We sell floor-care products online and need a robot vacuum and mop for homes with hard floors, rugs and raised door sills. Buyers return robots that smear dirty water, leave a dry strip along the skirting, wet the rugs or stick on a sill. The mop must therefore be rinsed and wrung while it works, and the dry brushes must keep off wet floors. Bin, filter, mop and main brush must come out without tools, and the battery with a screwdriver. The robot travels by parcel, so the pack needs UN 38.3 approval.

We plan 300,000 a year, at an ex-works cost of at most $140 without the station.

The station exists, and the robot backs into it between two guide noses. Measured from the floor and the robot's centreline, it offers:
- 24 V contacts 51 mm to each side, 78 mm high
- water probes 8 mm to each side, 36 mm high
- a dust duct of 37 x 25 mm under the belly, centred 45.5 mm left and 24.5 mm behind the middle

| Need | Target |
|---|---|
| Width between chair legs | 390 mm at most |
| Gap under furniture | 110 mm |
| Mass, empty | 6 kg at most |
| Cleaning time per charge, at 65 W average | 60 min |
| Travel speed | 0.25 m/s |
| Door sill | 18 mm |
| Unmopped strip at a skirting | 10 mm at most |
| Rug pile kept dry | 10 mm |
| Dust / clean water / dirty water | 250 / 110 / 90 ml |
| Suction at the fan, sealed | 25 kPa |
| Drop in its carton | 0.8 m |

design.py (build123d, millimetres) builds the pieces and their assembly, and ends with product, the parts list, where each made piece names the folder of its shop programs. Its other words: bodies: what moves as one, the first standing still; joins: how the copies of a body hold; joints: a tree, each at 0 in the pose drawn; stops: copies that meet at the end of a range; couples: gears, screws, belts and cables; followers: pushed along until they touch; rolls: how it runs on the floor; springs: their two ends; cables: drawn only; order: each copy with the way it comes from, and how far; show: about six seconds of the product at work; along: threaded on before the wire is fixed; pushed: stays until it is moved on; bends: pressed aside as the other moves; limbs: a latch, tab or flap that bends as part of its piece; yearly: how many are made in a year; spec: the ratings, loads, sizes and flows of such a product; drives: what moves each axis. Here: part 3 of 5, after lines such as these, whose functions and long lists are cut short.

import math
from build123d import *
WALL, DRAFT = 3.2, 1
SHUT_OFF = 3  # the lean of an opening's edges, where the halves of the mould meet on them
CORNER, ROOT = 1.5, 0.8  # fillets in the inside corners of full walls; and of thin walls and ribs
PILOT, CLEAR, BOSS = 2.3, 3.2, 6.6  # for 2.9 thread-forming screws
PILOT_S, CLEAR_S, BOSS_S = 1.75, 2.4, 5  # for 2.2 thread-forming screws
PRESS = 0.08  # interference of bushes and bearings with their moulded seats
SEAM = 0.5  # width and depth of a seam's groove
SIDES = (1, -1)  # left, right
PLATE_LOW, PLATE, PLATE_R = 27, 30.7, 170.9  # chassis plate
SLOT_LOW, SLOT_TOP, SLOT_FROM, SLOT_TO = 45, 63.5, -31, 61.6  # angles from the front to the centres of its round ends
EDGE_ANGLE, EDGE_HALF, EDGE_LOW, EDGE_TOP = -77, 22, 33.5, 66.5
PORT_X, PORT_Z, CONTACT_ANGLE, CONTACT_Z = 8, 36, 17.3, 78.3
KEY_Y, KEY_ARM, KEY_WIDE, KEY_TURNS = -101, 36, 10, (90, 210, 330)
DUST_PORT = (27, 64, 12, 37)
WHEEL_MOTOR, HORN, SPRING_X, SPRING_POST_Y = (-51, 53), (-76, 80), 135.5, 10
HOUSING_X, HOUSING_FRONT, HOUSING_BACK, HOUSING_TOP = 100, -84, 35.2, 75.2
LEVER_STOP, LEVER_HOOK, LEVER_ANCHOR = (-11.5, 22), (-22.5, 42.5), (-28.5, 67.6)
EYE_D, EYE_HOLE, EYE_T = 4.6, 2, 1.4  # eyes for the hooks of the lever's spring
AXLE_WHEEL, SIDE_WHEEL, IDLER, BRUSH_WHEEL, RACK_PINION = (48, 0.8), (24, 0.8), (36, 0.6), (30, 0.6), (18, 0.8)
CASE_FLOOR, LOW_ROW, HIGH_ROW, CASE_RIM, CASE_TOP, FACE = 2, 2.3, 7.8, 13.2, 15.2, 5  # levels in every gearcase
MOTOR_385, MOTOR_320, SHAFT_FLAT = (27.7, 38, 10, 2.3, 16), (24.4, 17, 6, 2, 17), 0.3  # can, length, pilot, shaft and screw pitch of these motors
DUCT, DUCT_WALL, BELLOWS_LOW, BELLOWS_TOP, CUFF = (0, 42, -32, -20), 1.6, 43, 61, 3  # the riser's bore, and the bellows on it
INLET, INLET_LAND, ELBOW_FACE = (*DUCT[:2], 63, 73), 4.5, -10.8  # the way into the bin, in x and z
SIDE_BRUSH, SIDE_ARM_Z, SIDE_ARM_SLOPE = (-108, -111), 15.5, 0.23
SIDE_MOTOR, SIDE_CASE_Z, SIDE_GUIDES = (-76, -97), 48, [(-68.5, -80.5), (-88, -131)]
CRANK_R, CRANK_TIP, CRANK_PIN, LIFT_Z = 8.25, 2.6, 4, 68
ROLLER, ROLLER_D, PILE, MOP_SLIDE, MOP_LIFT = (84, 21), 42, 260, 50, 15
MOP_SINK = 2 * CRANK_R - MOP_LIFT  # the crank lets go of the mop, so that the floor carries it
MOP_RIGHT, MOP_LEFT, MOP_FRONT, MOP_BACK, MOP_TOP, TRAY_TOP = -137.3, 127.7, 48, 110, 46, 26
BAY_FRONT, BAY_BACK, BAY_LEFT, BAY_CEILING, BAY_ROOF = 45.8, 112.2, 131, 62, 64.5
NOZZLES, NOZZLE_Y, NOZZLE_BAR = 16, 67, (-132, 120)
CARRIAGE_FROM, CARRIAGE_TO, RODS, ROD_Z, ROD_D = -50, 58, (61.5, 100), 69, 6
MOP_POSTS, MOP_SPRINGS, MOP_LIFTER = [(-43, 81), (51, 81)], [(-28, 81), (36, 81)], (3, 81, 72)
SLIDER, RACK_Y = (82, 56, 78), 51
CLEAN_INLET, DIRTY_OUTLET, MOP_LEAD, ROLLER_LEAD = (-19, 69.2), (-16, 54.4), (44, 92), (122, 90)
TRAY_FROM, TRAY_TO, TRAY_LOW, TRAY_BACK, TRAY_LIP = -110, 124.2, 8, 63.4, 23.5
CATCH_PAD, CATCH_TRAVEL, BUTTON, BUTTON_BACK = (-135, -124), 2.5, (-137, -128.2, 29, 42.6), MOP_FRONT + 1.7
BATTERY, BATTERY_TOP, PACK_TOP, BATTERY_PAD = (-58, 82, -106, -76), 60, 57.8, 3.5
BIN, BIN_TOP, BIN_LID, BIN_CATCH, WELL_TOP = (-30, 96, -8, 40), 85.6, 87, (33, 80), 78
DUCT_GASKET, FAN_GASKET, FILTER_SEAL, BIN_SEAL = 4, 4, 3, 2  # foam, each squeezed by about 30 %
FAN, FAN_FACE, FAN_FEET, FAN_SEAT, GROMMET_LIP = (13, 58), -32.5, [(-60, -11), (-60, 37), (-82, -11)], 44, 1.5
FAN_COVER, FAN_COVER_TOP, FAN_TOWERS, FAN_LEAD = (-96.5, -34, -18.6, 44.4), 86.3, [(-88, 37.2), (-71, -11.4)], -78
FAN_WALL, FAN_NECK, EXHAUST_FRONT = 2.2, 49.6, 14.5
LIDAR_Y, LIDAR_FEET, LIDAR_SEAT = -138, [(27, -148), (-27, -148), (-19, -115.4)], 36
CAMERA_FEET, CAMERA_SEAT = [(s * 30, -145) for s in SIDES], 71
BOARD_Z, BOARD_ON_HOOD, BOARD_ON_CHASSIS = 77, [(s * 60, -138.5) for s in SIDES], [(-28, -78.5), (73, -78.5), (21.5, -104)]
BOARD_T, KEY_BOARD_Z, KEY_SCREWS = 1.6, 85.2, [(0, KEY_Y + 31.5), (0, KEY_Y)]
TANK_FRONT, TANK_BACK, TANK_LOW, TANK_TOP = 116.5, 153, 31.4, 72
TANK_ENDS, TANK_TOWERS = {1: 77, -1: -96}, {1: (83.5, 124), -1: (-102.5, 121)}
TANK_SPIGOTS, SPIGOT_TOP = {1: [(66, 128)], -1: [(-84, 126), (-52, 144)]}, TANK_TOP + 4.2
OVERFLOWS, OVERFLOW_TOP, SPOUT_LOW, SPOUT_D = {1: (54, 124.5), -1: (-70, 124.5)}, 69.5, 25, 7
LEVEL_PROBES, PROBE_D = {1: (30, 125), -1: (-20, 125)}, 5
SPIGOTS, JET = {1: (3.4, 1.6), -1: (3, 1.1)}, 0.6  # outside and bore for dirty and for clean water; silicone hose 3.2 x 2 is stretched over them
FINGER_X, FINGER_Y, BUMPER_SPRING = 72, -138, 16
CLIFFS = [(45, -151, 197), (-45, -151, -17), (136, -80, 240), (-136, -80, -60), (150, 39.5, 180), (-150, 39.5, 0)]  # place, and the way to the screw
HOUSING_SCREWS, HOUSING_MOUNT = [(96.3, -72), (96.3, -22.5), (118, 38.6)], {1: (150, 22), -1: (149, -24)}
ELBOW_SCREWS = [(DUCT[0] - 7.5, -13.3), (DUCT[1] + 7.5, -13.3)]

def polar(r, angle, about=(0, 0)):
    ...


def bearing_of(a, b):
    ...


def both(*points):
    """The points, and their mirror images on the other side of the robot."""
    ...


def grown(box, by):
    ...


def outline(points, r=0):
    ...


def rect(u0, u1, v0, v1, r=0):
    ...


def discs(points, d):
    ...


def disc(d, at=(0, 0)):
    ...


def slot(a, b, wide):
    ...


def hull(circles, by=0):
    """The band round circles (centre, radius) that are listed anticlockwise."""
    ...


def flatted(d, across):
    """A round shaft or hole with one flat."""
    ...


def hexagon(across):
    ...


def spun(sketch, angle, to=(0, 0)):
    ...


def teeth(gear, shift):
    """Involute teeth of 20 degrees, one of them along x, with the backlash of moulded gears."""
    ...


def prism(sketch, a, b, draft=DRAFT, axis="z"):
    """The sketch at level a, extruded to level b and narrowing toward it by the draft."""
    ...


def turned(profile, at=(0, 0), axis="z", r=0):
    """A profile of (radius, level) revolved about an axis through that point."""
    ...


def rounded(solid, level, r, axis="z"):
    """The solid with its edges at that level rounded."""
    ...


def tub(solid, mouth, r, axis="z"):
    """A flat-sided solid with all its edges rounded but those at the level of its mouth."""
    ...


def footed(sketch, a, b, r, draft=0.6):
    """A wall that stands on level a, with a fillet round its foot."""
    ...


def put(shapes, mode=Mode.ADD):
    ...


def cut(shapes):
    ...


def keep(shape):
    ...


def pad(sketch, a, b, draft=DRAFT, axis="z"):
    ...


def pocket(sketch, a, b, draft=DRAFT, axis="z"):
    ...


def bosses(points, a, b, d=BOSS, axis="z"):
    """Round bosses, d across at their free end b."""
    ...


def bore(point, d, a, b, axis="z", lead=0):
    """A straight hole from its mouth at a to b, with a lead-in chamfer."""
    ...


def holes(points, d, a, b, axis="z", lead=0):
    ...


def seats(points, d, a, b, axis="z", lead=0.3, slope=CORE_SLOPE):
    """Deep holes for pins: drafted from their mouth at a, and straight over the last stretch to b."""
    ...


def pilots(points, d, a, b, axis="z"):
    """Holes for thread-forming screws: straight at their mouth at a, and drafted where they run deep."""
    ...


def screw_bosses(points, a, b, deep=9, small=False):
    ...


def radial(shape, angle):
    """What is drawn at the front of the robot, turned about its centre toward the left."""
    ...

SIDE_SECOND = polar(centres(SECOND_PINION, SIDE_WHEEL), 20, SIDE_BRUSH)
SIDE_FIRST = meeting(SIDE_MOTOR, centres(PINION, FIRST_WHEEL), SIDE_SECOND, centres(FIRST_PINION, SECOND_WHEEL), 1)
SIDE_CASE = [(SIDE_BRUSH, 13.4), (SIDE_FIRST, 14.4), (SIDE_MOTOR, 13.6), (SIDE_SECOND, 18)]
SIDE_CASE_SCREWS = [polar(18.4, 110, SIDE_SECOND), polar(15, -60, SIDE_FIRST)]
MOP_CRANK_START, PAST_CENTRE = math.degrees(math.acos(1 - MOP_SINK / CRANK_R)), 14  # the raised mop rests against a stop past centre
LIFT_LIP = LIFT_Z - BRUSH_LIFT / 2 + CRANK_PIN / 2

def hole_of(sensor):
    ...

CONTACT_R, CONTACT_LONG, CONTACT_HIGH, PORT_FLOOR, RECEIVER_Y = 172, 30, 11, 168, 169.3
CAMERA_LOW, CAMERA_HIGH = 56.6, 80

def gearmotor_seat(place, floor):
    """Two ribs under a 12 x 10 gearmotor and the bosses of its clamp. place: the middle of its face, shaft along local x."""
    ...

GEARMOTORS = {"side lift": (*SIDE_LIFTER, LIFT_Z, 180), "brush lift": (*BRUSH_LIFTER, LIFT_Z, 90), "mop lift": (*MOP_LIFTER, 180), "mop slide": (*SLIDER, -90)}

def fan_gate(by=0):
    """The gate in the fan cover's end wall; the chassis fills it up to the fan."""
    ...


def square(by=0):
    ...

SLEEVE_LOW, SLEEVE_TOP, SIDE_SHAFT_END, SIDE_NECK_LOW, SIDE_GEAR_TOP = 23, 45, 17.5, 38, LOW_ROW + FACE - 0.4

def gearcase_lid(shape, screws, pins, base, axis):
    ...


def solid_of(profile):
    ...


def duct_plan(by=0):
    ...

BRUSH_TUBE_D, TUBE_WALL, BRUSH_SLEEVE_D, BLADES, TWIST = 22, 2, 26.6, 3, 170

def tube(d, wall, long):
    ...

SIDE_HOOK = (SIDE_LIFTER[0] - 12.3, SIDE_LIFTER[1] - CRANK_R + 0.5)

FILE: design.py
def make_side_gearcase_lid():
    top, (x, y) = SIDE_CASE_Z + CASE_TOP, SIDE_HOOK
    with BuildPart() as part:
        gearcase_lid(SIDE_CASE, SIDE_CASE_SCREWS, [SIDE_FIRST, SIDE_SECOND], SIDE_CASE_Z, "z")
        pad(rect(x - 5, x - 0.1, y - 5, y + 5), top - 2, top, 0)
        hook = outline([(x - 0.1, top), (x, LIFT_LIP), (x + 5, LIFT_LIP), (x + 5, LIFT_LIP + 2.8), (x - 2.6, LIFT_LIP + 2.8), (x - 2.8, top)])
        put(prism(hook, y - 6, y + 6, 0, "y") & prism(rect(x - 9, x + 9, y - 5, y + 5), top, 80, SHUT_OFF))
    return part.part


def make_side_brush_sleeve():
    with BuildPart() as part:
        put(turned([(0, SLEEVE_LOW), (11.4, SLEEVE_LOW), (12.3, SLEEVE_LOW + 1.5), (12.05, SLEEVE_TOP), (10.3, SLEEVE_TOP), (10, SLEEVE_LOW + 2), (0, SLEEVE_LOW + 2)]))
        bosses([(0, 0)], SLEEVE_LOW + 2, SIDE_NECK_LOW - 0.3, 11)  # takes the floor's thrust to the gearcase
        pocket(disc(8.3), SIDE_NECK_LOW - 0.3, SLEEVE_LOW + 2, 0.6)
        pocket(square(0.1), SLEEVE_LOW, SLEEVE_LOW + 2, 0)
        pocket(discs([polar(4.8, 45 + 90 * k) for k in range(4)], 3), SLEEVE_LOW, SLEEVE_LOW + 0.6, 20)  # for the stub of the brush's gate, whichever way it goes on
    return part.part


SIDE_ARMS = [[(1, -7), (-4.5, -15.5), (-17, -21), (-34.5, -20.5)], [(-3, -5), (-10, -11), (-18.5, -12), (-27.5, -9.5)]]
TUFT_LONG, TUFT_SWEEP, TUFT_SAG, TUFT_LIFT, TUFT_ROLLS = 35, 14, 4.4, 2, (0, 9)


def arm_path(points):
    return Edge.make_spline([Vector(x, y, SIDE_ARM_Z + SIDE_ARM_SLOPE * x) for x, y in points])


def finger_flutes():
    return prism(discs(both((12.7, 0)), 6.2), 11, 17.5, SHUT_OFF)


def make_side_brush():
    with BuildPart() as part:
        for points in SIDE_ARMS:
            path = arm_path(points)
            with BuildSketch(Plane(path @ 0, z_dir=path % 0)):
                Circle(1.9)
            sweep(path=path)
        put(turned([(0, 11.4), (6.5, 11.4), (9.6, 12.1), (10.7, 13), (10.7, 18), (10.55, SLEEVE_LOW), (0, SLEEVE_LOW)]))
        cut(finger_flutes())
        pocket(disc(17.4) - square(1.7), SLEEVE_LOW, 14.4, 1)
        pocket(square(0.1), SLEEVE_LOW, SIDE_SHAFT_END, 0.6)
        pocket(disc(4.9), 11.4, SIDE_SHAFT_END - 2.4)
        holes([(0, 0)], CLEAR_S, 11.4, SIDE_SHAFT_END)
    return part.part


def tuft_place(points):
    path = arm_path(points)
    return Plane(path @ 1, x_dir=(path % 1).cross(Vector(0, 0, 1)), z_dir=path % 1).location


def make_tuft():
    """A bundle of bristles that fans out and curls back, as it lies pressed on the floor; along z, with y down."""
    with BuildPart() as part:
        pad(disc(4.5), -2.5, 1, 0)  # its ferrule slips over the arm's end
        pocket(disc(3.96), -2.5, 0, 0)
        for x, y in [(0, 0), *[polar(1.15, 60 * k) for k in range(6)]]:
            path = Edge.make_bezier((x, y, 1), (x, y, 5), (1.5 + x * 1.5, y + TUFT_SAG, 15), (TUFT_SWEEP + x * 3.8, y - TUFT_LIFT, TUFT_LONG))
            with BuildSketch(Plane(path @ 0, z_dir=path % 0)):
                Circle(0.53)
            sweep(path=path)
    return part.part


def make_crank():
    with BuildPart() as part:
        pad(hull([((0, 0), 4.3), ((CRANK_R, 0), CRANK_TIP)]), 1, 7)
        pad(disc(CRANK_PIN + 0.05, (CRANK_R, 0)), 7, 12, 0.6)
        pocket(flatted(2.97, 2.47), 1, 7, 0)  # 3 mm shaft with a flat
        holes([(CRANK_R, 0)], 1.8, 1, 6)
        holes([(4.9, 0)], 2, 1, 5)
    return part.part


def make_motor_clamp():
    with BuildPart() as part:
        pad(rect(-13, -1, -14.5, 14.5, 2), 0, 2, SHUT_OFF)
        pad(rect(-13, -1, -8.3, 8.3), 0, 7, SHUT_OFF)
        pocket(rect(-14, 0, -6.12, 6.12), 0, 5)
        pad(rect(-5.4, -3.6, -6.1, 6.1), 5, 4, 0)  # enters between the gearbox's plates
        holes([(-7, s * 11.3) for s in SIDES], CLEAR_S, 0, 2)
    return part.part


def bellows_body(cuff, crest, root):
    """A body through the sections of three folds, each so far outside the duct's bore."""
    low, top = BELLOWS_LOW + CUFF, BELLOWS_TOP - CUFF
    sections = [(BELLOWS_LOW, cuff), *[(low + (top - low) * k / 6, by) for k, by in enumerate((cuff, crest, root, crest, root, crest, cuff))], (BELLOWS_TOP, cuff)]
    return Solid.make_loft([duct_plan(by).wire().moved(Pos(0, 0, z)) for z, by in sections], ruled=True)


def bellows_room():
    return bellows_body(DUCT_WALL - 0.15, 3.5, 0.3)  # the cuffs are stretched over their spigots


def make_duct_bellows():
    """It folds as the brush rises and floats, so nothing rubs."""
    with BuildPart() as part:
        put(bellows_body(DUCT_WALL + 0.75, 4.6, 1.4))
        cut(bellows_room())
    return part.part


def elbow_mouth():
    return prism(rect(*INLET, 1), ELBOW_FACE, DUCT[3] - 5, DRAFT, "y")


def make_duct_elbow():
    (x0, x1, y0, y1), (left, right, low, top) = DUCT, grown(INLET, INLET_LAND)
    bend = lambda by: prism(outline([(y0 - 9 - by * 1.4, INLET[3] - 16), (y0 + 11 - by * 1.4, INLET[3] + 4), (0, INLET[3] + 4), (0, 50), (y0 - 12, 50)]), x0 - 9, x1 + 9, 0, "x")
    with BuildPart() as part:
        put(prism(duct_plan(2.4) + rect(x0 - 2.4, x1 + 2.4, y1 - 6, ELBOW_FACE - 1), BELLOWS_TOP, INLET[3] + 2.2, 0.6) & bend(2.2))
        pad(duct_plan(DUCT_WALL), BELLOWS_TOP, BELLOWS_TOP - CUFF, 0.6)
        pad(outline([(left + 0.1, low), (right - 0.1, low), (right, BELLOWS_TOP), (right - 0.3, top), (left + 0.3, top), (left, BELLOWS_TOP)]), ELBOW_FACE - 2, ELBOW_FACE, 0, "y")  # flange, drafted both ways
        pad([slot(p, (x, p[1] - 1.5), 4.6) for p, x in zip(ELBOW_SCREWS, (x0 - 2.5, x1 + 2.5))], BELLOWS_TOP, BELLOWS_TOP + 2, 0)
        holes(ELBOW_SCREWS, CLEAR_S, BELLOWS_TOP, BELLOWS_TOP + 2)
        room = (prism(duct_plan(0.2), BELLOWS_TOP - CUFF, INLET[3], 0.6) & bend(0)).solid()
        cut(room.fillet(ROOT, {edge for face in room.faces() if face.normal_at().Z > 0.5 for edge in face.edges()}))
        cut(elbow_mouth())
    return part.part


def make_duct_gasket():
    with BuildPart() as part:
        pad(rect(*grown(INLET, INLET_LAND), 2) - rect(*INLET, 1), 0, DUCT_GASKET, 0)
    return part.part


# ---------------------------------------------------------------- Mop

MOP_CEILING, MOP_SKIRT, SCRAPER_Z, SCRAPER_T = MOP_TOP - WALL, 16, 27.5, 1.5
SCRAPER_SCREWS = [(x, 55.8) for x in (-104, 4, 112)]
TRAY_TONGUE, LEFT_TONGUE = TRAY_TOP - 2, (56.4, 61.4)  # the underside of the tray's two tongues; the left one from and to in y
CAP_HOOKS, CAP_HOOK_X, CAP_FACE = [(51.5, -1, 30.5, 39.5), (106.55, 1, 24.5, 33.5)], MOP_RIGHT + 18, MOP_RIGHT - 2.6  # face, way of the barb, from and to in z
CAP_LIP, CAP_TONGUES = (64, 94), (57, 101)  # over and under the housing's roof
YOKE = (MOP_LIFTER[0] - 12.4, MOP_LIFTER[0] - 7.3, MOP_LIFTER[1] - 4, MOP_LIFTER[1] + 10.5)
YOKE_SEAT, YOKE_SCREWS = MOP_TOP + 3.5, [(YOKE[0] - 6.2, y) for y in (YOKE[2] + 3.2, YOKE[3] - 3.2)]
YOKE_LIP = MOP_LIFTER[2] - CRANK_R + MOP_SINK + CRANK_PIN / 2
ROLLER_MOTOR_X, ROLLER_SCREWS = MOP_LEFT - 3.5, [(ROLLER[0], ROLLER[1] + s * 8) for s in SIDES]
POST_D, POST_TOP, TOWER_TOP = 8, 73.4, 86
ROLLER_FROM = MOP_RIGHT + 0.3
ROLLER_TUBE_D, COUPLING, SET_SCREW_AT, ROOF_RINGS = 32, 12, 4, [(-106, 102), (-124, 56)]


def mop_body(by=0):
    """The housing as a solid, open to the right; with by, the room inside that wall."""
    with BuildSketch() as plan:
        add(rect(MOP_RIGHT - 5, MOP_LEFT + 0.2 - by, MOP_FRONT - 0.2 + by, MOP_BACK + 0.2 - by))
        fillet(plan.vertices().group_by(Axis.X)[-1], 6.5 - by)
    body = prism(plan.sketch, 0, MOP_TOP - by, 0.6)
    return body.fillet(CORNER if by else 2.2, body.faces().sort_by(Axis.Z)[-1].edges().filter_by(lambda e: e.center().X > MOP_RIGHT))


def mop_corner():
    """The housing's plan with its outer rear corner rounded, so that it slips off walls."""
    with BuildSketch() as plan:
        add(rect(CAP_FACE, 150, 0, MOP_BACK + 0.3))
        fillet(plan.vertices().group_by(Axis.Y)[-1].sort_by(Axis.X)[0], 6.5)
    return prism(plan.sketch, 0, 60, 0.6)


def mop_end(lobe):
    y, z = ROLLER
    return rect(MOP_FRONT - 1, MOP_BACK + 1, TRAY_TOP, 100) + rect(y, MOP_BACK + 1, MOP_SKIRT, 100) + disc(2 * lobe, ROLLER) + outline([(y - lobe, z), (y, z), (y, TRAY_TOP), (y - lobe - 0.3, TRAY_TOP)])


def mop_blank():
    return mop_body() & prism(rect(MOP_RIGHT, 150, 0, 150), 0, 60, 0.6) & mop_corner()


def hose_sleeve(by=0):
    """It leads the dirty water past the scraper, up from the strainer in the tray."""
    x, y = DIRTY_OUTLET
    return disc(6.8 + 2 * by, DIRTY_OUTLET) + rect(x - 3.4 - by, x + 3.4 + by, MOP_FRONT + 2, y)


def tongue_window():
    return prism(rect(LEFT_TONGUE[0] - 0.2, LEFT_TONGUE[1] + 0.2, TRAY_TONGUE - 0.1, TRAY_TOP + 0.3), TRAY_TO, MOP_LEFT + 20, 0, "x")


def mop_notches():
    """The step along its rear wall, the notch for the cap's button, and the flare that leads the cap's rear hook in."""
    step = prism(rect(MOP_RIGHT + 10, MOP_LEFT - 10, 0, 140), MOP_SKIRT, 27, SHUT_OFF)
    return [step & prism(rect(-200, 200, MOP_BACK - 0.9, 140), MOP_SKIRT, 27, 0.6), step & prism(rect(-200, 200, MOP_BACK - 1.4, 140), MOP_SKIRT, 20, 0.6),
            prism(rect(-170, BUTTON[1] + 1.2, 20, MOP_FRONT + WALL + 3), TRAY_TOP, MOP_CEILING, SHUT_OFF), prism(rect(-170, MOP_RIGHT + 2.5, 20, MOP_BACK - 2), MOP_SKIRT, MOP_CEILING, SHUT_OFF)]


def make_mop_housing():
    with BuildPart() as part:
        put(mop_blank())
        cut(mop_body(WALL))
        pad(rect(ROLLER_MOTOR_X, ROLLER_MOTOR_X + 1.5, ROLLER[0] - 3, ROLLER[0] + 3), 9, MOP_CEILING, 0)  # seat of the motor
        keep(prism(mop_end(18), MOP_RIGHT - 1, 140, 0, "x"))
        cut(mop_notches())
        pocket(discs(ROOF_RINGS, 8) - discs(ROOF_RINGS, 8 - 2 * SEAM), MOP_TOP, MOP_TOP - SEAM, 0)
        # What hangs it in the carriage
        pad(discs(MOP_POSTS, POST_D), MOP_TOP, POST_TOP, 0.55)
        pocket(discs(MOP_POSTS, 4.2), MOP_CEILING, POST_TOP - 2, 0.55)
        bosses(MOP_SPRINGS, MOP_TOP, MOP_TOP + 4, 4.4)
        screw_bosses(YOKE_SCREWS, MOP_TOP, YOKE_SEAT, 5.2, small=True)
        for y, way, _, top in CAP_HOOKS:  # the cap's hooks catch in these grooves
            pocket(rect(CAP_HOOK_X - 0.3, CAP_HOOK_X + 5, *sorted((y - way * 0.5, y + way * 1.25))), MOP_SKIRT - 1, top + 0.6, 0.6)
        pad(rect(TRAY_TO + 0.3, MOP_LEFT - 0.15, LEFT_TONGUE[0] - 2, LEFT_TONGUE[1] + 2), TRAY_TOP, TRAY_TONGUE - 3, 0.6)  # the tray hooks in here
        cut(tongue_window())
        pocket(rect(MOP_RIGHT - 1, MOP_RIGHT + 4.2, CAP_LIP[0] - 0.2, CAP_LIP[1] + 0.2), MOP_TOP, MOP_TOP - 1.45, 0)
        # Water and wires
        pad([rect(x - 1.2, x + 1.2, NOZZLE_Y - 2.75, NOZZLE_Y + 2.75) for x in (NOZZLE_BAR[0] + 4.5, NOZZLE_BAR[1] - 4.5)], MOP_CEILING, MOP_CEILING - 1, 5)  # tongues locate the nozzle bar
        pad(hose_sleeve(), MOP_CEILING, TRAY_TOP + 0.4, 0.6)
        pilots([DIRTY_OUTLET], 3.4, TRAY_TOP + 0.4, MOP_CEILING)
        for at, (outside, inside) in zip((DIRTY_OUTLET, CLEAN_INLET), SPIGOTS.values()):
            bosses([at], MOP_TOP, MOP_TOP + 5, outside)
            holes([at], inside, MOP_TOP + 5, MOP_CEILING)
        pocket(rect(ROLLER_LEAD[0] - 0.4, ROLLER_LEAD[0] + 2.1, ROLLER_LEAD[1] - 2.8, ROLLER_LEAD[1] + 2.8), MOP_TOP, MOP_CEILING - CORNER, 0)
        screw_bosses(SCRAPER_SCREWS, MOP_CEILING, SCRAPER_Z + SCRAPER_T, 12, small=True)
        holes(ROLLER_SCREWS, 2.7, MOP_LEFT + 1, ROLLER_MOTOR_X, "x")
        holes(ROLLER_SCREWS, 5.6, MOP_LEFT + 1, ROLLER_MOTOR_X + 2, "x")
    return part.part


def make_lift_yoke():
    x0, x1, y0, y1 = YOKE
    shape = [(x0 - 0.3, YOKE_SEAT), (x0, YOKE_LIP), (x1, YOKE_LIP), (x1, YOKE_LIP + 2.8), (x0 - 2.6, YOKE_LIP + 2.8), (x0 - 2.9, YOKE_SEAT + 2), (x0 - 10, YOKE_SEAT + 2), (x0 - 10, YOKE_SEAT)]
    with BuildPart() as part:
        put(prism(outline(shape), y0, y1, 0, "y") & prism(rect(x0 - 20, x1 + 9, y0, y1), YOKE_SEAT, 80, SHUT_OFF))
        holes(YOKE_SCREWS, CLEAR_S, YOKE_SEAT, YOKE_SEAT + 2)
    return part.part


def cap_plan(by=0):
    y, z = ROLLER
    lobe = 19.8 - by
    with BuildSketch() as sketch:
        with BuildLine():
            Polyline((y - lobe, z), (y - lobe, TRAY_TOP + 0.4 + by), (MOP_FRONT + 0.3 + by * 3, TRAY_TOP + 0.4 + by), (MOP_FRONT + 0.3 + by * 3, MOP_TOP - by * 2.5),
                     (MOP_BACK - by * 6, MOP_TOP - by * 2.5), (MOP_BACK - by * 6, MOP_SKIRT + by), polar(lobe, -15 + by * 2.5, ROLLER))
            ThreePointArc(polar(lobe, -15 + by * 2.5, ROLLER), (y, z - lobe), (y - lobe, z))
        make_face()
        fillet(sketch.vertices().group_by(Axis.Y)[-1], 2.2)
    return sketch.sketch


def make_end_cap():
    """Its button presses the square front hook free and the rear one lets go over a ramp; then the roller slides out."""
    hook = lambda ramp: [(MOP_RIGHT - 1, -1.6), (CAP_HOOK_X + 4, -1.2), (CAP_HOOK_X + 4, 0), (CAP_HOOK_X + 1.5, 0.7), (CAP_HOOK_X + ramp, 0.7), (CAP_HOOK_X, 0), (MOP_RIGHT - 1, 0)]
    with BuildPart() as part:
        put(prism(cap_plan(), MOP_RIGHT, CAP_FACE, 8, "x") & mop_corner().moved(Location((-0.7, 0, 0))))
        pad(rect(*CAP_LIP, MOP_TOP - 1.4, MOP_TOP), MOP_RIGHT, MOP_RIGHT + 4, 0.6, "x")
        pad(disc(10.6, ROLLER), MOP_RIGHT, MOP_RIGHT + 2.3, 3, "x")
        pad(disc(7.94, ROLLER), MOP_RIGHT + 2.3, MOP_RIGHT + 5, 0, "x")  # the roller's bearing 688 slides on
        pad(disc(7.94, ROLLER), MOP_RIGHT + 5, MOP_RIGHT + 7.8, 1.5, "x")
        pocket(disc(4.4, ROLLER), CAP_FACE, MOP_RIGHT + 5.8, DRAFT, "x")
        pad([rect(y - 3, y + 3, MOP_CEILING - 1.9, MOP_CEILING - 0.05) for y in CAP_TONGUES], MOP_RIGHT, MOP_RIGHT + 4, 1, "x")
        for y, way, low, top in CAP_HOOKS:
            put(prism(outline([(x, y + way * u) for x, u in hook(0.5 * (way > 0))]), low - 1, top + 1, 0) & prism(rect(y - 5, y + 5, low, top), MOP_RIGHT - 1, CAP_HOOK_X + 5, 0.6, "x"))
    return part.part


def make_cap_button():
    """Its stem stands on the cap's front hook."""
    x1, (hook, _, low, top) = BUTTON[1], CAP_HOOKS[0]
    with BuildPart() as part:
        pad(rect(*BUTTON, 1), BUTTON_BACK, MOP_FRONT - 0.3, 3, "y")
        pad(rect(x1 - 2.6, x1 - 0.4, low + 0.5, top - 0.5), BUTTON_BACK, hook, DRAFT, "y")
    return part.part


def make_felt_pad():
    with BuildPart() as part:
        pad(cap_plan(1), 0, 2, 0)
    return part.part


TRAY_RIBS, GUTTER_LOW = 11, 16
HOLDER, HOLDER_WALL = (CAP_FACE - 0.6, TRAY_FROM - 0.2, MOP_FRONT, 57.6), 1.8
CATCH_Y, CATCH_STOP, BOLT_LOW = (HOLDER[2] + HOLDER_WALL + 0.4, HOLDER[3] - HOLDER_WALL - 0.4), TRAY_FROM - 4.4, 19.5
CATCH_SPRING_ENDS = [(x, sum(CATCH_Y) / 2, 14.4) for x in (HOLDER[0] + HOLDER_WALL + 0.15, -126)]


def tray_body(by=0):
    """The tray as a solid, with the gutter that runs on behind the catch; with by, the room inside that wall."""
    plan = prism(rect(TRAY_FROM + by, TRAY_TO - by, MOP_FRONT + by, TRAY_BACK - by, 0 if by else 2.5), TRAY_TOP, TRAY_LOW + by)
    gutter = prism(rect(MOP_RIGHT + by * 0.7, TRAY_FROM + 5, HOLDER[3] + 0.3 + by * 0.7, TRAY_BACK - by), TRAY_TOP, GUTTER_LOW + by)
    trough = plan & prism(outline([(40, TRAY_LOW + by), (56.5 - by * 0.4, TRAY_LOW + by), (66.5 - by * 1.4, 19), (66.5, 40), (40, 40)]), -150, 150, 0, "x")
    return tub(trough.solid(), TRAY_TOP, 1) + tub(gutter, TRAY_TOP, ROOT) if by else trough + gutter


def make_dirt_tray():
    """Its left tongue hooks into the housing, and its right one clicks in over the catch."""
    with BuildPart() as part:
        put(tray_body())
        pad([rect(x - 0.9, x + 0.9, 55, 62.2) for x in [-99 + 19.8 * k for k in range(TRAY_RIBS)]], 15.5, TRAY_LOW + 0.5)
        pad([rect(TRAY_FROM - 2.2, TRAY_FROM + 1, *CATCH_Y), rect(TRAY_TO - 1, TRAY_TO + 2, *LEFT_TONGUE)], TRAY_TOP, TRAY_TONGUE, 0)
        cut(tray_body(2))
        # The lip lies in the pile just under the scraper, and peels the wrung water off it
        pocket(rect(MOP_RIGHT - 1, TRAY_TO - 4, HOLDER[3], 70), TRAY_TOP, TRAY_LIP)
        pocket(outline([(TRAY_BACK - 2.6, TRAY_LIP - 2.6), (TRAY_BACK - 0.9, TRAY_LIP), (TRAY_BACK - 2.6, TRAY_LIP)]), MOP_RIGHT + 1.7, TRAY_TO - 4.2, 0, "x")
    return part.part


def holder_end():
    """The holder's open end leans."""
    return prism(rect(HOLDER[1] - 1.3, HOLDER[1] + 30, HOLDER[2] - 20, HOLDER[3] + 20), TRAY_TOP, TRAY_LOW, SHUT_OFF)


def make_catch_holder():
    x0, x1, y0, y1 = grown(HOLDER, -HOLDER_WALL)
    floor = TRAY_LOW + HOLDER_WALL
    with BuildPart() as part:
        pad(rect(*HOLDER, 1.2), TRAY_TOP, TRAY_LOW, 0.6)
        cut(holder_end())
        pad(rect(MOP_RIGHT + 0.2, BUTTON[1] + 0.2, MOP_FRONT, y0), TRAY_TOP, BUTTON[2] - 0.3, 0.6)  # fills the wall under the cap's button
        pocket(rect(x0, CATCH_STOP + 0.15, y0, y1), TRAY_TOP, floor, 0.6)
        pocket(rect(CATCH_STOP - 1, TRAY_FROM, y0, y1), TRAY_TOP, BOLT_LOW - 0.2, 0.6)  # for the bolt
        pocket(rect(TRAY_FROM - 2.7, TRAY_FROM + 1, y0 + 0.07, y1 - 0.07), BOLT_LOW - 0.2, TRAY_LOW, 0.6)  # the tray's tongue runs up here
        pocket(rect(CATCH_PAD[0] - CATCH_TRAVEL, CATCH_PAD[1] + 0.1, y0 + 0.2, y1 - 0.2), floor, TRAY_LOW, 0)
    return part.part


def make_release_catch():
    """A thumb slides it outward against its spring, and the tray drops. The tray's tongue pushes it back by the bolt's ramp."""
    (x0, x1), (_, (seat, _, z)), floor, top = CATCH_PAD, CATCH_SPRING_ENDS, TRAY_LOW + HOLDER_WALL + 0.1, TRAY_TOP - 0.2
    pad_face = [(x0, TRAY_LOW - 0.6), (x1 - 2.6, TRAY_LOW - 0.6), (x1 - 1.8, TRAY_LOW - 1.6), (x1, TRAY_LOW - 1.6)]
    bolt = [(CATCH_STOP, BOLT_LOW), (TRAY_FROM - 2.8, BOLT_LOW), (TRAY_FROM - 0.2, TRAY_TONGUE - 0.7), (TRAY_FROM - 0.2, TRAY_TONGUE - 0.05), (CATCH_STOP, TRAY_TONGUE - 0.05)]
    nest = [(x0, z + 2.9), (seat, z + 2.9), (seat, z - 2.9), (x0, z - 2.9)]
    with BuildPart() as part:
        pad(outline([*pad_face, (x1, floor), (CATCH_STOP, floor), *bolt, (CATCH_STOP, top), (x0, top), *nest]), *CATCH_Y, 0.6, "y")
        pocket(rect(x0 + 1.6, CATCH_STOP - 1.6, z + 4.5, top - 1.6) + rect(seat + 1.6, CATCH_STOP - 1.6, floor + 1.6, z + 5), CATCH_Y[1], CATCH_Y[0] + 1.8, DRAFT, "y")
    return part.part


SCRAPER = (-134, 122, 51.5, 66)  # its edge stands 2 deep in the pile


def make_scraper():
    with BuildPart() as part:
        pad(rect(*SCRAPER, 1), 0, SCRAPER_T, 0)
        holes(SCRAPER_SCREWS, CLEAR_S, 0, SCRAPER_T)
        pocket(hose_sleeve(0.2), 0, SCRAPER_T, 0)
    return part.part


def jet(point, tip, root):
    return turned([(0, tip), (JET / 2, tip), (JET / 2 + 0.5, root), (0, root)], point)


def make_nozzle_bar():
    bar = (*NOZZLE_BAR, NOZZLE_Y - 4.5, NOZZLE_Y + 4.5)
    pitch = (bar[1] - bar[0] - 12) / (NOZZLES - 1)
    nozzles = [(bar[0] + 6 + pitch * k, NOZZLE_Y) for k in range(NOZZLES)]
    with BuildPart() as part:
        pad(rect(*bar, 3), MOP_CEILING, 38.6)
        pocket(rect(*grown(bar, -1.7), 1.3), MOP_CEILING, 40.2)
        pad(discs(nozzles, 3.6), 38.6, 37.6, 15)
        cut([jet(p, 37.6, 40.2) for p in nozzles])
    return part.part


def make_roller_tube():
    return tube(ROLLER_TUBE_D, TUBE_WALL, PILE)


def make_roller_pile():
    return tube(ROLLER_D, (ROLLER_D - ROLLER_TUBE_D - 0.06) / 2, PILE)


def roller_hub():
    pad(disc(ROLLER_TUBE_D - 2 * TUBE_WALL - 0.06), 0, 3, 0)
    pad(disc(ROLLER_TUBE_D - 2 * TUBE_WALL - 0.06), 3, 10, 1.5)


def make_roller_drive_hub():
    with BuildPart() as part:
        roller_hub()
        pocket(disc(23.6) - disc(18.4), 10, 2.2)
        pocket(hexagon(COUPLING + 0.4), 0, 10, 0.55)  # 12 mm hexagon of the drive coupling
        cut(turned([(0, 0), (7.9, 0), (0, 7.9)]))  # it finds the coupling inside the roller
    return part.part


def make_roller_plug():
    with BuildPart() as part:
        roller_hub()
        pocket(disc(23.8) - disc(19.8), 0, 7)
        seats([(0, 0)], 16 - PRESS, 0, 7, slope=0.05)
        pocket(disc(13.2), 7, 8.4, 10)
    return part.part


RACK_PITCH_Z = SLIDER[2] - RACK_PINION[0] * RACK_PINION[1] / 2
CARRIAGE_TOP = BAY_ROOF + 0.1
ROD_EYES, ROD_EYE_T, RACK_LOW = (CARRIAGE_FROM + 2.5, CARRIAGE_TO - 2.5), 4.4, CARRIAGE_TOP + 0.1
RACK_SLEEVE = (ROD_EYES[1] - ROD_EYE_T / 2 - 12, ROD_EYES[1] - ROD_EYE_T / 2)
CUSHION_ENDS = [(x, RODS[0], ROD_Z) for x in (ROD_EYES[0] + ROD_EYE_T / 2, RACK_SLEEVE[0])]

def make_rack():
    """Its sleeve runs on the front rod. It draws the carriage in by its eye, but pushes it out only through the cushion spring."""
    m = RACK_PINION[1]
    pitch, slope = math.pi * m, math.tan(math.radians(20))
    start, end = SLIDER[0] - 2 * pitch, SLIDER[0] + MOP_SLIDE + 2.5 * pitch
    tooth = [(-pitch / 4 + 0.06 - 1.25 * m * slope, -1.25 * m), (-pitch / 4 + 0.06 + 0.95 * m * slope, 0.95 * m)]
    row = [(start + (k + 0.5) * pitch + u, RACK_PITCH_Z + v) for k in range(int((end - start) / pitch)) for u, v in tooth + [(-u, v) for u, v in tooth[::-1]]]
    root = RACK_PITCH_Z - 1.25 * m
    with BuildPart() as part:
        put(prism(outline([(RACK_SLEEVE[0], RACK_LOW), (RACK_SLEEVE[0] + 0.2, root), *row, (end + 1, root), (end + 1.2, RACK_LOW)]), RACK_Y - 4, RACK_Y + 4, 0, "y")
            & prism(rect(0, 160, RACK_Y - 3.2, RACK_Y + 3.2), RACK_LOW, 80))
        pad(rect(*RACK_SLEEVE, RODS[0] - 4.8, RODS[0] + 4.8), RACK_LOW, ROD_Z + 4.8)
        pad(rect(RACK_SLEEVE[0] + 0.5, RACK_SLEEVE[1] - 0.5, RACK_Y + 2, RODS[0] - 4), RACK_LOW, RACK_LOW + 3, 0)
        pad(rect(SLIDER[0] + 4 + MOP_SLIDE, end + 1, RACK_Y - 6.2, RACK_Y - 2), RACK_LOW, root - 0.5)  # its stop
        pocket(rect(RACK_SLEEVE[0] + 2, end - 1, RACK_Y - 1.3, RACK_Y + 1.3), RACK_LOW, root - 2)
        seats([(RODS[0], ROD_Z)], ROD_D + 0.2, *RACK_SLEEVE, "x", 0.1)
    return part.part


def make_carriage():
    stop_x, stop_y = MOP_LIFTER[0] - 4, MOP_LIFTER[1] - CRANK_TIP - CRANK_R * math.sin(math.radians(PAST_CENTRE)) + 0.2
    with BuildPart() as part:
        pad(rect(CARRIAGE_FROM, CARRIAGE_TO, BAY_FRONT + 1.2, BAY_BACK - 1.2, 2), BAY_CEILING, CARRIAGE_TOP, 0)
        # Eyes on the rods, sleeves for the mop's posts, towers for its springs
        pad([rect(x - ROD_EYE_T / 2, x + ROD_EYE_T / 2, y - 5, y + 5) for x in ROD_EYES for y in RODS], CARRIAGE_TOP, ROD_Z + 4.8)
        pad(discs(MOP_POSTS, 12.2), CARRIAGE_TOP, POST_TOP, 0.6)
        pad(discs(MOP_SPRINGS, 13), CARRIAGE_TOP, TOWER_TOP, 0.6)
        gearmotor_seat(GEARMOTORS["mop lift"], CARRIAGE_TOP)
        pocket(discs(MOP_POSTS, POST_D + 0.2), BAY_CEILING, POST_TOP, 0.55)
        pocket(discs(MOP_SPRINGS, 9.2), BAY_CEILING, TOWER_TOP - 2, 0.6)
        holes([(y, ROD_Z) for y in RODS], ROD_D + 0.2, CARRIAGE_FROM, CARRIAGE_FROM + 7, "x")
        holes([(y, ROD_Z) for y in RODS], ROD_D + 0.2, CARRIAGE_TO, CARRIAGE_TO - 7, "x")
        pocket([rect(YOKE[0] - 10.6, MOP_LIFTER[0] - 0.4, MOP_LIFTER[1] - 6, MOP_LIFTER[1] + 12.5, 1)] + [disc(6, MOP_LEAD), disc(7.6, CLEAN_INLET), slot(DIRTY_OUTLET, polar(3, 0, DIRTY_OUTLET), 6)], BAY_CEILING, CARRIAGE_TOP, 0)
        # The crank's stop
        pad(rect(stop_x - 2.8, stop_x + 2.8, stop_y - 2.6, stop_y) + rect(stop_x - 1.2, stop_x + 1.2, stop_y - 8, stop_y), BAY_CEILING, MOP_LIFTER[2] + CRANK_R + 1.5, 0.6)
    return part.part


def make_rack_pinion():
    with BuildPart() as part:
        pad(teeth(RACK_PINION, 0), 1.8, 8, 0)
        pocket(disc(9.4) - disc(6.4), 8, 3.8, 2)
        pocket(flatted(2.97, 2.47), 1.8, 8, 0)  # 3 mm shaft with a flat
    return part.part


# ---------------------------------------------------------------- Bin and tanks

BIN_FLOOR = PLATE + 2
BIN_PORT = grown(DUST_PORT, -4)
FILTER, FILTER_TOP = (BIN[0] + 4.5, BIN[0] + 26.5, BIN[2] + 2.9, BIN[3] - 2.9), BIN_LID - 3.1  # a wedge: pushed home, it squeezes its seal
FILTER_LEAN = math.tan(math.radians(0.6))
FLAP = (DUST_PORT[0] + 1.2, DUST_PORT[1] - 1.2, DUST_PORT[2] + 1.2, DUST_PORT[3] + 0.8)
FLAP_STUDS = [(x, FLAP[3] - 3.6) for x in (36, 55)]
INLET_FLAP, INLET_FLAP_Y, INLET_FLAP_T, STUD_SEAT = (INLET[0] - 1.4, INLET[1] + 1.4, INLET[2] - 2, 83), BIN[2] + 2.45, 0.8, BIN[2] + 1.2
INLET_STUDS = [(x, INLET_FLAP[3] - 2.5) for x in (INLET[0] + 1.5, sum(INLET[:2]) / 2, INLET[1] - 1.5)]


def bin_ports():
    """From the brush, with the seats of its flap's studs; and to the fan."""
    x0, _, y0, _ = BIN
    studs = [turned([(0, y0 - 16), (1.9, y0 - 16), (1.9, STUD_SEAT), (1.2, STUD_SEAT), (1.2, y0 + 3.1), (0, y0 + 3.1)], p, "y") for p in INLET_STUDS]
    return [Compound([prism(rect(*grown(INLET, -0.5), 2), y0 - 16, y0 + 3.1, 0, "y"), *studs]), prism(disc(28, FAN), x0 - 16, x0 + 3.1, 0, "x")]


def make_dust_bin():
    (x0, x1, y0, y1), (x, catch) = BIN, BIN_CATCH
    rib, cell = FILTER[1] - (FILTER_TOP - BIN_FLOOR) * FILTER_LEAN + 0.02, (BIN_PORT[1] - BIN_PORT[0] + 2) / 3
    with BuildPart() as part:
        pad(rect(*BIN, 3.4), BIN_TOP, PLATE, 0.6)
        chamfer(part.faces().sort_by(Axis.Z)[0].edges(), 1.6)  # leads it past the gaskets
        pad(rect(x - 5, x + 5, y0 - 0.85, y1 + 0.85), BIN_TOP, catch, 0.6)  # lugs for the lid's hooks
        cut(tub(prism(rect(*grown(BIN, -2.4)), BIN_TOP, BIN_FLOOR, 0.6), BIN_TOP, 1.2))
        pad([rect(rib, rib + 2.2, y, y + 5.2) for y in (y0 + 1, y1 - 6.2)], BIN_FLOOR, BIN_TOP - 12, 0.6)  # hold the filter
        cut(bin_ports())
        pocket([rect(BIN_PORT[0] + k * cell, BIN_PORT[0] + (k + 1) * cell - 2, BIN_PORT[2], BIN_PORT[3] - 1, 2) for k in range(3)], PLATE, BIN_FLOOR, 0)  # two bars bear the flap against the suction
        holes(FLAP_STUDS, 2.4, PLATE, BIN_FLOOR)
    return part.part


def hook_windows(outer=1.35):
    return [rect(BIN_CATCH[0] - 5, BIN_CATCH[0] + 5, *sorted((edge - way * 0.25, edge + way * outer))) for edge, way in zip(BIN[2:], (-1, 1))]


def make_bin_lid():
    (_, _, y0, y1), (x, catch) = BIN, BIN_CATCH
    y, top = (y0 + y1) / 2, BIN_LID + 2
    hook = [(1.35, BIN_LID), (2.6, BIN_LID), (2.4, catch - 2), (1.3, catch - 2), (0.15, catch - 0.4), (0.15, catch - 0.03), (1.27, catch - 0.03)]
    with BuildPart() as part:
        pad(rect(*BIN, 3.4) + rect(x - 8, x + 8, y0 - 2.6, y1 + 2.6) - hook_windows(), BIN_LID, top, 0)
        put(footed(rect(*grown(BIN, -2.6), 1) - rect(*grown(BIN, -4.4), 1), BIN_LID, FILTER_TOP + 0.1, 0.5))
        for edge, way in ((y0, -1), (y1, 1)):  # a nail under a hook's end frees the lid
            put(prism(outline([(edge + way * u, z) for u, z in hook]), x - 6, x + 6, 0, "x") & prism(rect(x - 5, x + 5, -50, 90), BIN_LID, 70, SHUT_OFF))
        # Finger dish with a bar across it
        put(footed(rect(x - 26, x + 26, y - 16, y + 16, 10), BIN_LID, BIN_LID - 6, ROOT, 20))
        cut(rounded(prism(rect(x - 24.6, x + 24.6, y - 14.6, y + 14.6, 8.6), top, BIN_LID - 4, 20), BIN_LID - 4, ROOT))
        put(footed(rect(x - 23, x + 23, y - 1.1, y + 1.1), BIN_LID - 4, top + 2.5, ROOT, DRAFT))
    return part.part


def make_bin_seal():
    with BuildPart() as part:
        pad(rect(*BIN, 3.4) - rect(*grown(BIN, -2.1), 1.5), 0, BIN_SEAL, 0)
    return part.part


def make_filter_seal():
    frame = (-19.9, 19.9, -25.3, 24.3)  # it keeps off the fillets of the bin
    with BuildPart() as part:
        pad(rect(*frame, 1) - rect(*grown(frame, -3), 1), 0, FILTER_SEAL, 0)
    return part.part


def make_battery_pad():
    with BuildPart() as part:
        pad(rect(BATTERY[0] + 20, BATTERY[1] - 30, BATTERY[2] + 3.5, BATTERY[2] + 15.5, 1), 0, BATTERY_PAD, 0)
    return part.part


def make_dust_flap():
    with BuildPart() as part:
        pad(rect(*FLAP, 2), PLATE - 1.4, PLATE, 0)
        put([turned([(0, PLATE), (1.18, PLATE), (1.18, BIN_FLOOR + 0.03), (1.65, BIN_FLOOR + 0.03), (0.7, BIN_FLOOR + 2), (0, BIN_FLOOR + 2)], p) for p in FLAP_STUDS])
    return part.part


def make_inlet_flap():
    """It lies on the inside of the bin's wall, and only the fan's draught lifts it."""
    y = INLET_FLAP_Y
    with BuildPart() as part:
        pad(rect(*INLET_FLAP, 1.5), y, y + INLET_FLAP_T, 0, "y")
        put([turned([(0, y), (1.18, y), (1.18, STUD_SEAT - 0.03), (1.65, STUD_SEAT - 0.03), (1, STUD_SEAT - 1), (0, STUD_SEAT - 1)], p, "y") for p in INLET_STUDS])
    return part.part


def fan_cover_body():
    """The box over the fan and the duct to the right flank, as a solid."""
    x0, x1, y0, y1 = FAN_COVER
    plan = outline([(x0, y0), (x1, y0), (x1, y1), (-190, y1), (-190, EXHAUST_FRONT - FAN_WALL), (x0, EXHAUST_FRONT - FAN_WALL)], 3.2) & disc(341)
    return prism(plan, PLATE, FAN_COVER_TOP, 0.6) - prism(rect(-200, x0 + 1.2, -30, 60), FAN_COVER_TOP, HOUSING_TOP + 2, 0.6)


def fan_cover_room():
    x0, x1, y0, y1 = grown(FAN_COVER, -FAN_WALL)
    bays = [(rect(x0 + 0.4, x1, y0, y1), FAN_COVER_TOP - FAN_WALL), (rect(-180, x0 + 5, EXHAUST_FRONT, y1), HOUSING_TOP)]
    return [tub(prism(plan, PLATE, top, 0.6), PLATE, 0.7) for plan, top in bays]


def fan_cover_ways():
    """It straddles the mop's tunnel, the wheel housing, the fan's neck, and the leads of the fan and of a cliff sensor."""
    ways = [(rect(-200, 0, BAY_FRONT - 5.3, 70), BAY_ROOF + 0.2), (rect(-161.6, 2.2 - HOUSING_X, EXHAUST_FRONT - 9, EXHAUST_FRONT + 5), HOUSING_TOP),
            (rect(FAN_LEAD - 4.1, FAN_LEAD + 4.1, FAN_COVER[2] - 4, FAN_COVER[2] + 6), FAN[1] + 2.8)]
    neck = bore(FAN, FAN_NECK, FAN_FACE + 3, FAN_FACE - 6, "x") & prism(rect(-50, FAN_FACE + 2, -50, 50), FAN[1], 90, SHUT_OFF)
    lead = prism(slot(hole_of(CLIFFS[5]), polar(9, 90, hole_of(CLIFFS[5])), 3.6), BAY_ROOF, HOUSING_TOP + 2, SHUT_OFF)
    return [*[prism(plan, PLATE, top, SHUT_OFF) for plan, top in ways], fan_gate(0.3), neck, lead]


def make_fan_cover():
    """Shuts the fan in, and leads its air behind the right wheel to the vents in that flank."""
    with BuildPart() as part:
        put(fan_cover_body())
        cut(fan_cover_room())
        cut(fan_cover_ways())
        pocket(rect(-200, FAN_COVER[1] - FAN_WALL + 0.4, BAY_FRONT - 5.6, 50), PLATE, BAY_ROOF + 0.2, 0.6)  # the tunnel is its back wall
        holes(FAN_TOWERS, CLEAR, FAN_COVER_TOP, FAN_COVER_TOP - FAN_WALL)
    return part.part


def make_fan_gasket():
    return tube(44, 6, FAN_GASKET)


def tank_plan(side, by=0):
    end = TANK_ENDS[side]
    corner = TANK_BACK - (abs(end) - 62) * 0.56
    return outline([(side * (1 + by), TANK_FRONT + by), (end - side * by, TANK_FRONT + by), (end - side * by, corner - by * 0.6), (side * (62 - by * 0.25), TANK_BACK - by), (side * (1 + by), TANK_BACK - by)], 3.4 - by)


def tank_body(side, by=0):
    """The tank as a solid; with by, the room inside that wall."""
    floor = TANK_LOW + (2 if by else 0)
    return rounded(prism(tank_plan(side, by), TANK_TOP, floor, 0.6), floor, 1 if by else 2)


def make_tank(side):
    """Each breathes and overflows by a standpipe that ends under the chassis."""
    port, pipe = [(side * PORT_X, PORT_Z)], OVERFLOWS[side]
    with BuildPart() as part:
        put(tank_body(side))
        pad(disc(7.4, port[0]), TANK_BACK - 1, PORT_FLOOR - 2, DRAFT, "y")
        cut(tank_body(side, 1.9))
        holes(port, 4, PORT_FLOOR - 2, TANK_BACK - 4, "y")
        bosses([pipe], TANK_LOW + 2, OVERFLOW_TOP, 6.2)
        bosses([pipe], TANK_LOW, SPOUT_LOW, SPOUT_D)
        pocket(disc(4.4, pipe), SPOUT_LOW, OVERFLOW_TOP - (1.5 if side < 0 else 0), 0.6)
        if side < 0:  # through so fine a jet the air pump keeps up its pressure
            cut(jet(pipe, OVERFLOW_TOP, OVERFLOW_TOP - 1.5))
    return part.part


WELL_FLOOR, DIP_SPIGOT = TANK_TOP - 1.2, TANK_TOP - 7.4


def make_tank_lid(side):
    """Its spigots stand in wells."""
    top, (x, y), (outside, inside) = TANK_TOP + 2, TANK_TOWERS[side], SPIGOTS[side]
    with BuildPart() as part:
        pad([tank_plan(side), slot((x, y), (x - side * 9, y), 7.6)], TANK_TOP, top, 0)
        pad(tank_plan(side, 2) - tank_plan(side, 3.2), TANK_TOP, TANK_TOP - 2, 2)
        pad(discs(TANK_SPIGOTS[side], 9.6), TANK_TOP, WELL_FLOOR - 1.8)
        pocket(discs(TANK_SPIGOTS[side], 6.6), top, WELL_FLOOR)
        bosses(TANK_SPIGOTS[side], WELL_FLOOR, SPIGOT_TOP, outside)
        if side < 0:  # the dip hose's spigot
            bosses(TANK_SPIGOTS[side][1:], WELL_FLOOR - 1.8, DIP_SPIGOT, outside)
        holes(TANK_SPIGOTS[side], inside, SPIGOT_TOP, DIP_SPIGOT)
        holes([LEVEL_PROBES[side]], PROBE_D + 0.08, top, TANK_TOP, lead=0.3)
        holes([(x, y)], CLEAR, top, TANK_TOP)
    return part.part


# ---------------------------------------------------------------- Boards and springs

BOARD_BAY = -133  # the front edge is set back, so that leads from below come up before their sockets
BOARD_OUTLINE = [(-96, -74), (96, -74), (96, -133), (85, -143), (24, -143), (24, BOARD_BAY), (-55, BOARD_BAY), (-55, -143), (-85, -143), (-96, -133)]
KEY_BOARD = (-22, 17.5, KEY_Y - 15, KEY_Y + 37)
COMPUTER, COMPUTER_PINS = (26, 82, -132, -92), ((29, 79), -124.7, -99.3)
LANE, UNDER_BOARD = BOARD_Z + BOARD_T + 2.2, BOARD_Z - 6  # the levels at which the harness runs: that of the edge sockets, and one below the board
SOCKETS = {  # the middle of the mouth, and the way that it faces; the battery's faces down
    **{name: (x, -74, 90) for name, x in {"right wheel": -87, "fan": -71, "main switch": -59, "receiver": -49.5, "keys": -40, "clean level": -10, "dirty level": -1, "mop lift": 10,
                                          "main brush": 23, "roller": 35, "mop switch": 45.5, "mop slide": 54, "charge": 63, "left wheel": 87}.items()},
    **{name: (96, y, 0) for name, y in {"left rear cliff": -89, "left drop": -97.5, "loudspeaker": -106, "water pump": -114, "left side cliff": -122}.items()},
    **{name: (-96, y, 180) for name, y in {"air pump": -94.5, "right rear cliff": -102.5, "edge sensor": -111.5, "right drop": -120.5, "right side cliff": -129}.items()},
    **{name: (x, BOARD_BAY, -90) for name, x in {"side brush": -50.5, "carpet": -42.5, "right front cliff": -34, "right bumper": -25.5, "side lift": -17.5, "brush lift": -10,
                                                 "lidar": -1.3, "left front cliff": 8, "left bumper": 16.5}.items()},
    "camera": (32, -143, -90), "battery": (89, -87, None),
}


def make_main_board():
    with BuildPart() as part:
        pad(outline(BOARD_OUTLINE), 0, BOARD_T, 0)
        holes(BOARD_ON_HOOD + BOARD_ON_CHASSIS, CLEAR, 0, BOARD_T)
        holes([polar(-4.7, 90, SOCKETS["fan"])], 3, 0, BOARD_T)  # peg of the Micro-Fit socket
    return part.part


def make_key_board():
    with BuildPart() as part:
        pad(rect(*KEY_BOARD), 0, BOARD_T, 0)
        holes(KEY_SCREWS, CLEAR_S, 0, BOARD_T)
    return part.part


LEVER_SPRING_ENDS = [polar(EYE_D / 2, bearing_of(a, b), a) for a, b in ((LEVER_HOOK, LEVER_ANCHOR), (LEVER_ANCHOR, LEVER_HOOK))]
WHEEL_SPRING_ENDS = ((HORN[0] + 2.1, HORN[1]), (SPRING_POST_Y - 2.3, HORN[1]))
SPRINGS = {  # wire, outside, coils, free length, fitted length, ends
    "wheel": (0.8, 7, 40, 43.5, math.dist(*WHEEL_SPRING_ENDS), "hooks"),  # 13.6 N at the tyre: just under its share of the weight, so the mop stays down
    "lever": (0.4, 3.5, 32, 18.2, math.dist(*LEVER_SPRING_ENDS), "hooks"),
    "bumper": (0.45, 6, 9, 22, BUMPER_SPRING, "closed"),
    "mop": (0.55, 8, 15, 54, TOWER_TOP - 2 - MOP_TOP, "closed"),  # with the mop's weight 9 N, or 2,800 Pa under the roller
    "cushion": (0.7, 8, 38, 117, math.dist(*CUSHION_ENDS), "closed"),  # the extended mop gives way from 5 N, and is right in at 13 N
    "catch": (0.4, 5, 7, 18, math.dist(*CATCH_SPRING_ENDS), "closed"),
}


def make_spring(name):
    wire, outer, _, _, fitted, _ = SPRINGS[name]
    return tube(outer, wire, fitted)


# ---------------------------------------------------------------- Bought pieces

def pan_screw(d, long, head, high, point):
    with BuildPart() as part:
        put(turned([(0, -long), (d * (0.1 if point > 1 else 0.38), -long), (d / 2, point - long), (d / 2, 0), (head / 2, 0), (head / 2, high * 0.55), (head * 0.32, high), (0, high)]))
        pocket(rect(-d * 0.5, d * 0.5, -d * 0.11, d * 0.11) + rect(-d * 0.11, d * 0.11, -d * 0.5, d * 0.5), high, high * 0.4, 0)
    return part.part


def can_motor(size):
    """Its face is at z = 0 and its shaft points up."""
    d, long, pilot, shaft, apart = size
    r = shaft / 2 + 0.05
    with BuildPart() as part:
        put(turned([(r, 1.6), (pilot / 2, 1.6), (pilot / 2, 0), (d / 2 - 0.8, 0), (d / 2, -0.8), (d / 2, 2.5 - long), (d / 2 - 0.4, 2.5 - long), (d / 2 - 0.4, -long), (r, -long),
                    (r, 3 - long), (d / 2 - 4.2, 3 - long), (d / 2 - 4.2, -4), (r, -4)]))
        holes([(0, s * apart / 2) for s in SIDES], 2.5, 0, -3.6)
    return part.part


def motor_rotor(size, encoder=False):
    d, long, _, shaft, _ = size
    r = shaft / 2
    armature = [(r, -4.2), (d / 2 - 4.6, -4.2), (d / 2 - 4.6, 6.5 - long), (2.5, 6.5 - long), (2.5, 3.2 - long), (r, 3.2 - long)]
    end = [(r, -long - 1), (7, -long - 1), (7, -long - 3.5), (0, -long - 3.5)] if encoder else [(r, 1 - long), (0, 1 - long)]
    with BuildPart() as part:
        put(turned([(0, LOW_ROW), (r, LOW_ROW), *armature, *end]))
        pad(flatted(shaft, shaft - SHAFT_FLAT), LOW_ROW, LOW_ROW + FACE, 0)
    return part.part


def make_gearmotor():
    """Its shaft points along x."""
    with BuildPart() as part:
        pad(rect(-6, 6, -5, 5), 0, -9, 0, "x")
        pad(disc(12) & rect(-6, 6, -5, 5), -9, -25, 0, "x")
        pad(disc(4), 0, 0.7, 0, "x")
        pocket(rect(-5.5, -3.5, -7, 7), 3.9, 5, 0)
        holes([(0, 0)], 3.08, 0.7, -3, "x")
    return part.part


def make_gearmotor_shaft():
    with BuildPart() as part:
        pad(disc(3), -2.9, 0.9, 0)
        pad(flatted(3, 2.5), 0.9, 7, 0)
    return part.part


ROLLER_MOTOR_LONG = 62


def make_roller_motor():
    with BuildPart() as part:
        put(turned([(0, 0), (12, 0), (12, 34), (12.5, 34), (12.5, ROLLER_MOTOR_LONG - 1), (11.5, ROLLER_MOTOR_LONG), (2.04, ROLLER_MOTOR_LONG), (2.04, ROLLER_MOTOR_LONG - 10), (0, ROLLER_MOTOR_LONG - 10)]))
        holes([(0, s * 8) for s in SIDES], 2.5, 0, 4)
    return part.part


def make_roller_motor_shaft():
    with BuildPart() as part:
        pad(disc(4), ROLLER_MOTOR_LONG - 9.9, ROLLER_MOTOR_LONG + 1, 0)
        pad(flatted(4, 3.5), ROLLER_MOTOR_LONG + 1, ROLLER_MOTOR_LONG + 11.5, 0)
    return part.part


def make_drive_coupling():
    with BuildPart() as part:
        pad(hexagon(COUPLING), 0, 10, 0)
        keep(turned([(0, 0), (7.5, 0), (7.5, 7), (4.5, 10), (0, 10)]))
        pocket(flatted(4.02, 3.52), 0, 10, 0)
        holes([(0, SET_SCREW_AT)], 3, COUPLING / 2, 1, "y")
    return part.part


def make_set_screw():
    with BuildPart() as part:
        put(turned([(0, -4), (1.15, -4), (1.5, -3.65), (1.5, 0), (0, 0)]))
        pocket(hexagon(1.5), 0, -1.55, 0)
    return part.part


def make_fan():
    x = FAN_FACE
    with BuildPart() as part:
        put(turned([(15, x), (22, x), (26, x - 6), (26, x - 19), (20, x - 22), (20, x - 54), (17, x - 56), (0, x - 56)]
                   + [(0, x - 30), (2.05, x - 30), (2.05, x - 17), (24, x - 17), (24, x - 7), (15, x - 2)], FAN, "x"))
        pocket([spun(rect(19, 23.6, -4, 4, 1), 36 * k, FAN) for k in range(10)], x - 16, x - 23, 0, "x")  # the air leaves along the motor
        pad([slot(p, (p[0], FAN[0]), 8.6) - rect(-200, 0, FAN[0] - 12, FAN[0] + 12) for p in FAN_FEET], FAN_SEAT, FAN_SEAT + 2, 0)
        holes(FAN_FEET, 5.5, FAN_SEAT, FAN_SEAT + 2)
    return part.part


def make_grommet():
    return solid_of([(CLEAR / 2, -GROMMET_LIP), (3.7, -GROMMET_LIP), (3.7, 0), (2.75, 0), (2.75, 2), (3.7, 2), (3.7, 2 + GROMMET_LIP), (CLEAR / 2, 2 + GROMMET_LIP)])


def make_impeller():
    with BuildPart() as part:
        put(turned([(0, -29.9), (2, -29.9), (2, -16.4), (22.5, -16.4), (22.5, -15), (8, -12.5), (3, -5), (0, -4)]))
        pad([spun(outline([(6, -0.5), (20, 8.5), (20, 9.6), (6, 0.6)]), 40 * k) for k in range(9)], -15.5, -8.2, 0)
    return part.part


def make_lidar_base():
    with BuildPart() as part:
        pad(rect(-22, 22, LIDAR_Y - 20, LIDAR_Y + 19.5, 8), LIDAR_SEAT - 0.7, SLOT_LOW - WALL - 0.3, 0)
        pad([slot(p, (p[0] * 0.6, LIDAR_Y + (p[1] - LIDAR_Y) * 0.6), 7) for p in LIDAR_FEET], LIDAR_SEAT, LIDAR_SEAT + 2, 0)
        pad(disc(36.6, (0, LIDAR_Y)), SLOT_LOW - WALL - 0.3, SLOT_LOW + 1, 0)
        holes(LIDAR_FEET, CLEAR, LIDAR_SEAT, LIDAR_SEAT + 2)
        holes([(0, LIDAR_Y)], 12.08, SLOT_LOW + 1, LIDAR_SEAT + 3)
    return part.part


def make_lidar_head():
    with BuildPart() as part:
        put(turned([(0, LIDAR_SEAT + 3.05), (6, LIDAR_SEAT + 3.05), (6, SLOT_LOW + 1.5), (17.5, SLOT_LOW + 1.5), (17.5, 55), (16.5, 56), (0, 56)]))
        pocket(rect(-11, 11, 47.6, 54.6, 2), -18, -13, 0, "y")
        pad(discs(both((4.6, 51.1)), 6), -13, -14.4, 10, "y")
    return part.part


def make_camera():
    with BuildPart() as part:
        pad(rect(-37.7, 37.7, CAMERA_LOW + 2, CAMERA_HIGH - 2, 1), -150, -158, 0, "y")
        pad(rect(-38.5, 38.5, CAMERA_LOW + 1, CAMERA_HIGH - 1), -150, -153, 0, "y")
        pad(rect(-28, 28, CAMERA_LOW + 2.6, CAMERA_HIGH - 4), -158, -161.6, 0, "y")
        pad([disc(7, (-20, 63.5)), rect(-23.5, -16.5, 68.5, 75, 1), disc(4, (0, 65.5)), disc(6, (11, 65.5)), rect(19.5, 27, 63.5, 67, 1)], -161.6, -163.2, 10, "y")
        pad([slot(p, (p[0], -151), 6) for p in CAMERA_FEET], CAMERA_SEAT, CAMERA_SEAT + 2, 0)
        holes(CAMERA_FEET, CLEAR_S, CAMERA_SEAT, CAMERA_SEAT + 2)
    return part.part


def make_edge_sensor():
    x, y = HOUSING_MOUNT[-1]
    with BuildPart() as part:
        put(radial(prism(rect(-19.5, 19.5, PLATE + 0.3, HOUSING_TOP + 2), -162.4, -167.2, 0, "y"), EDGE_ANGLE))
        cut(radial(prism(rect(-16, 16, 40, EDGE_TOP - 3, 1), -167.2, -166, 20, "y"), EDGE_ANGLE))
        pad(slot((-x, y), (-x - 10.5, y - 2.5), 7), HOUSING_TOP, HOUSING_TOP + 2, 0)
        holes([(-x, y)], CLEAR_S, HOUSING_TOP, HOUSING_TOP + 2)
    return part.part
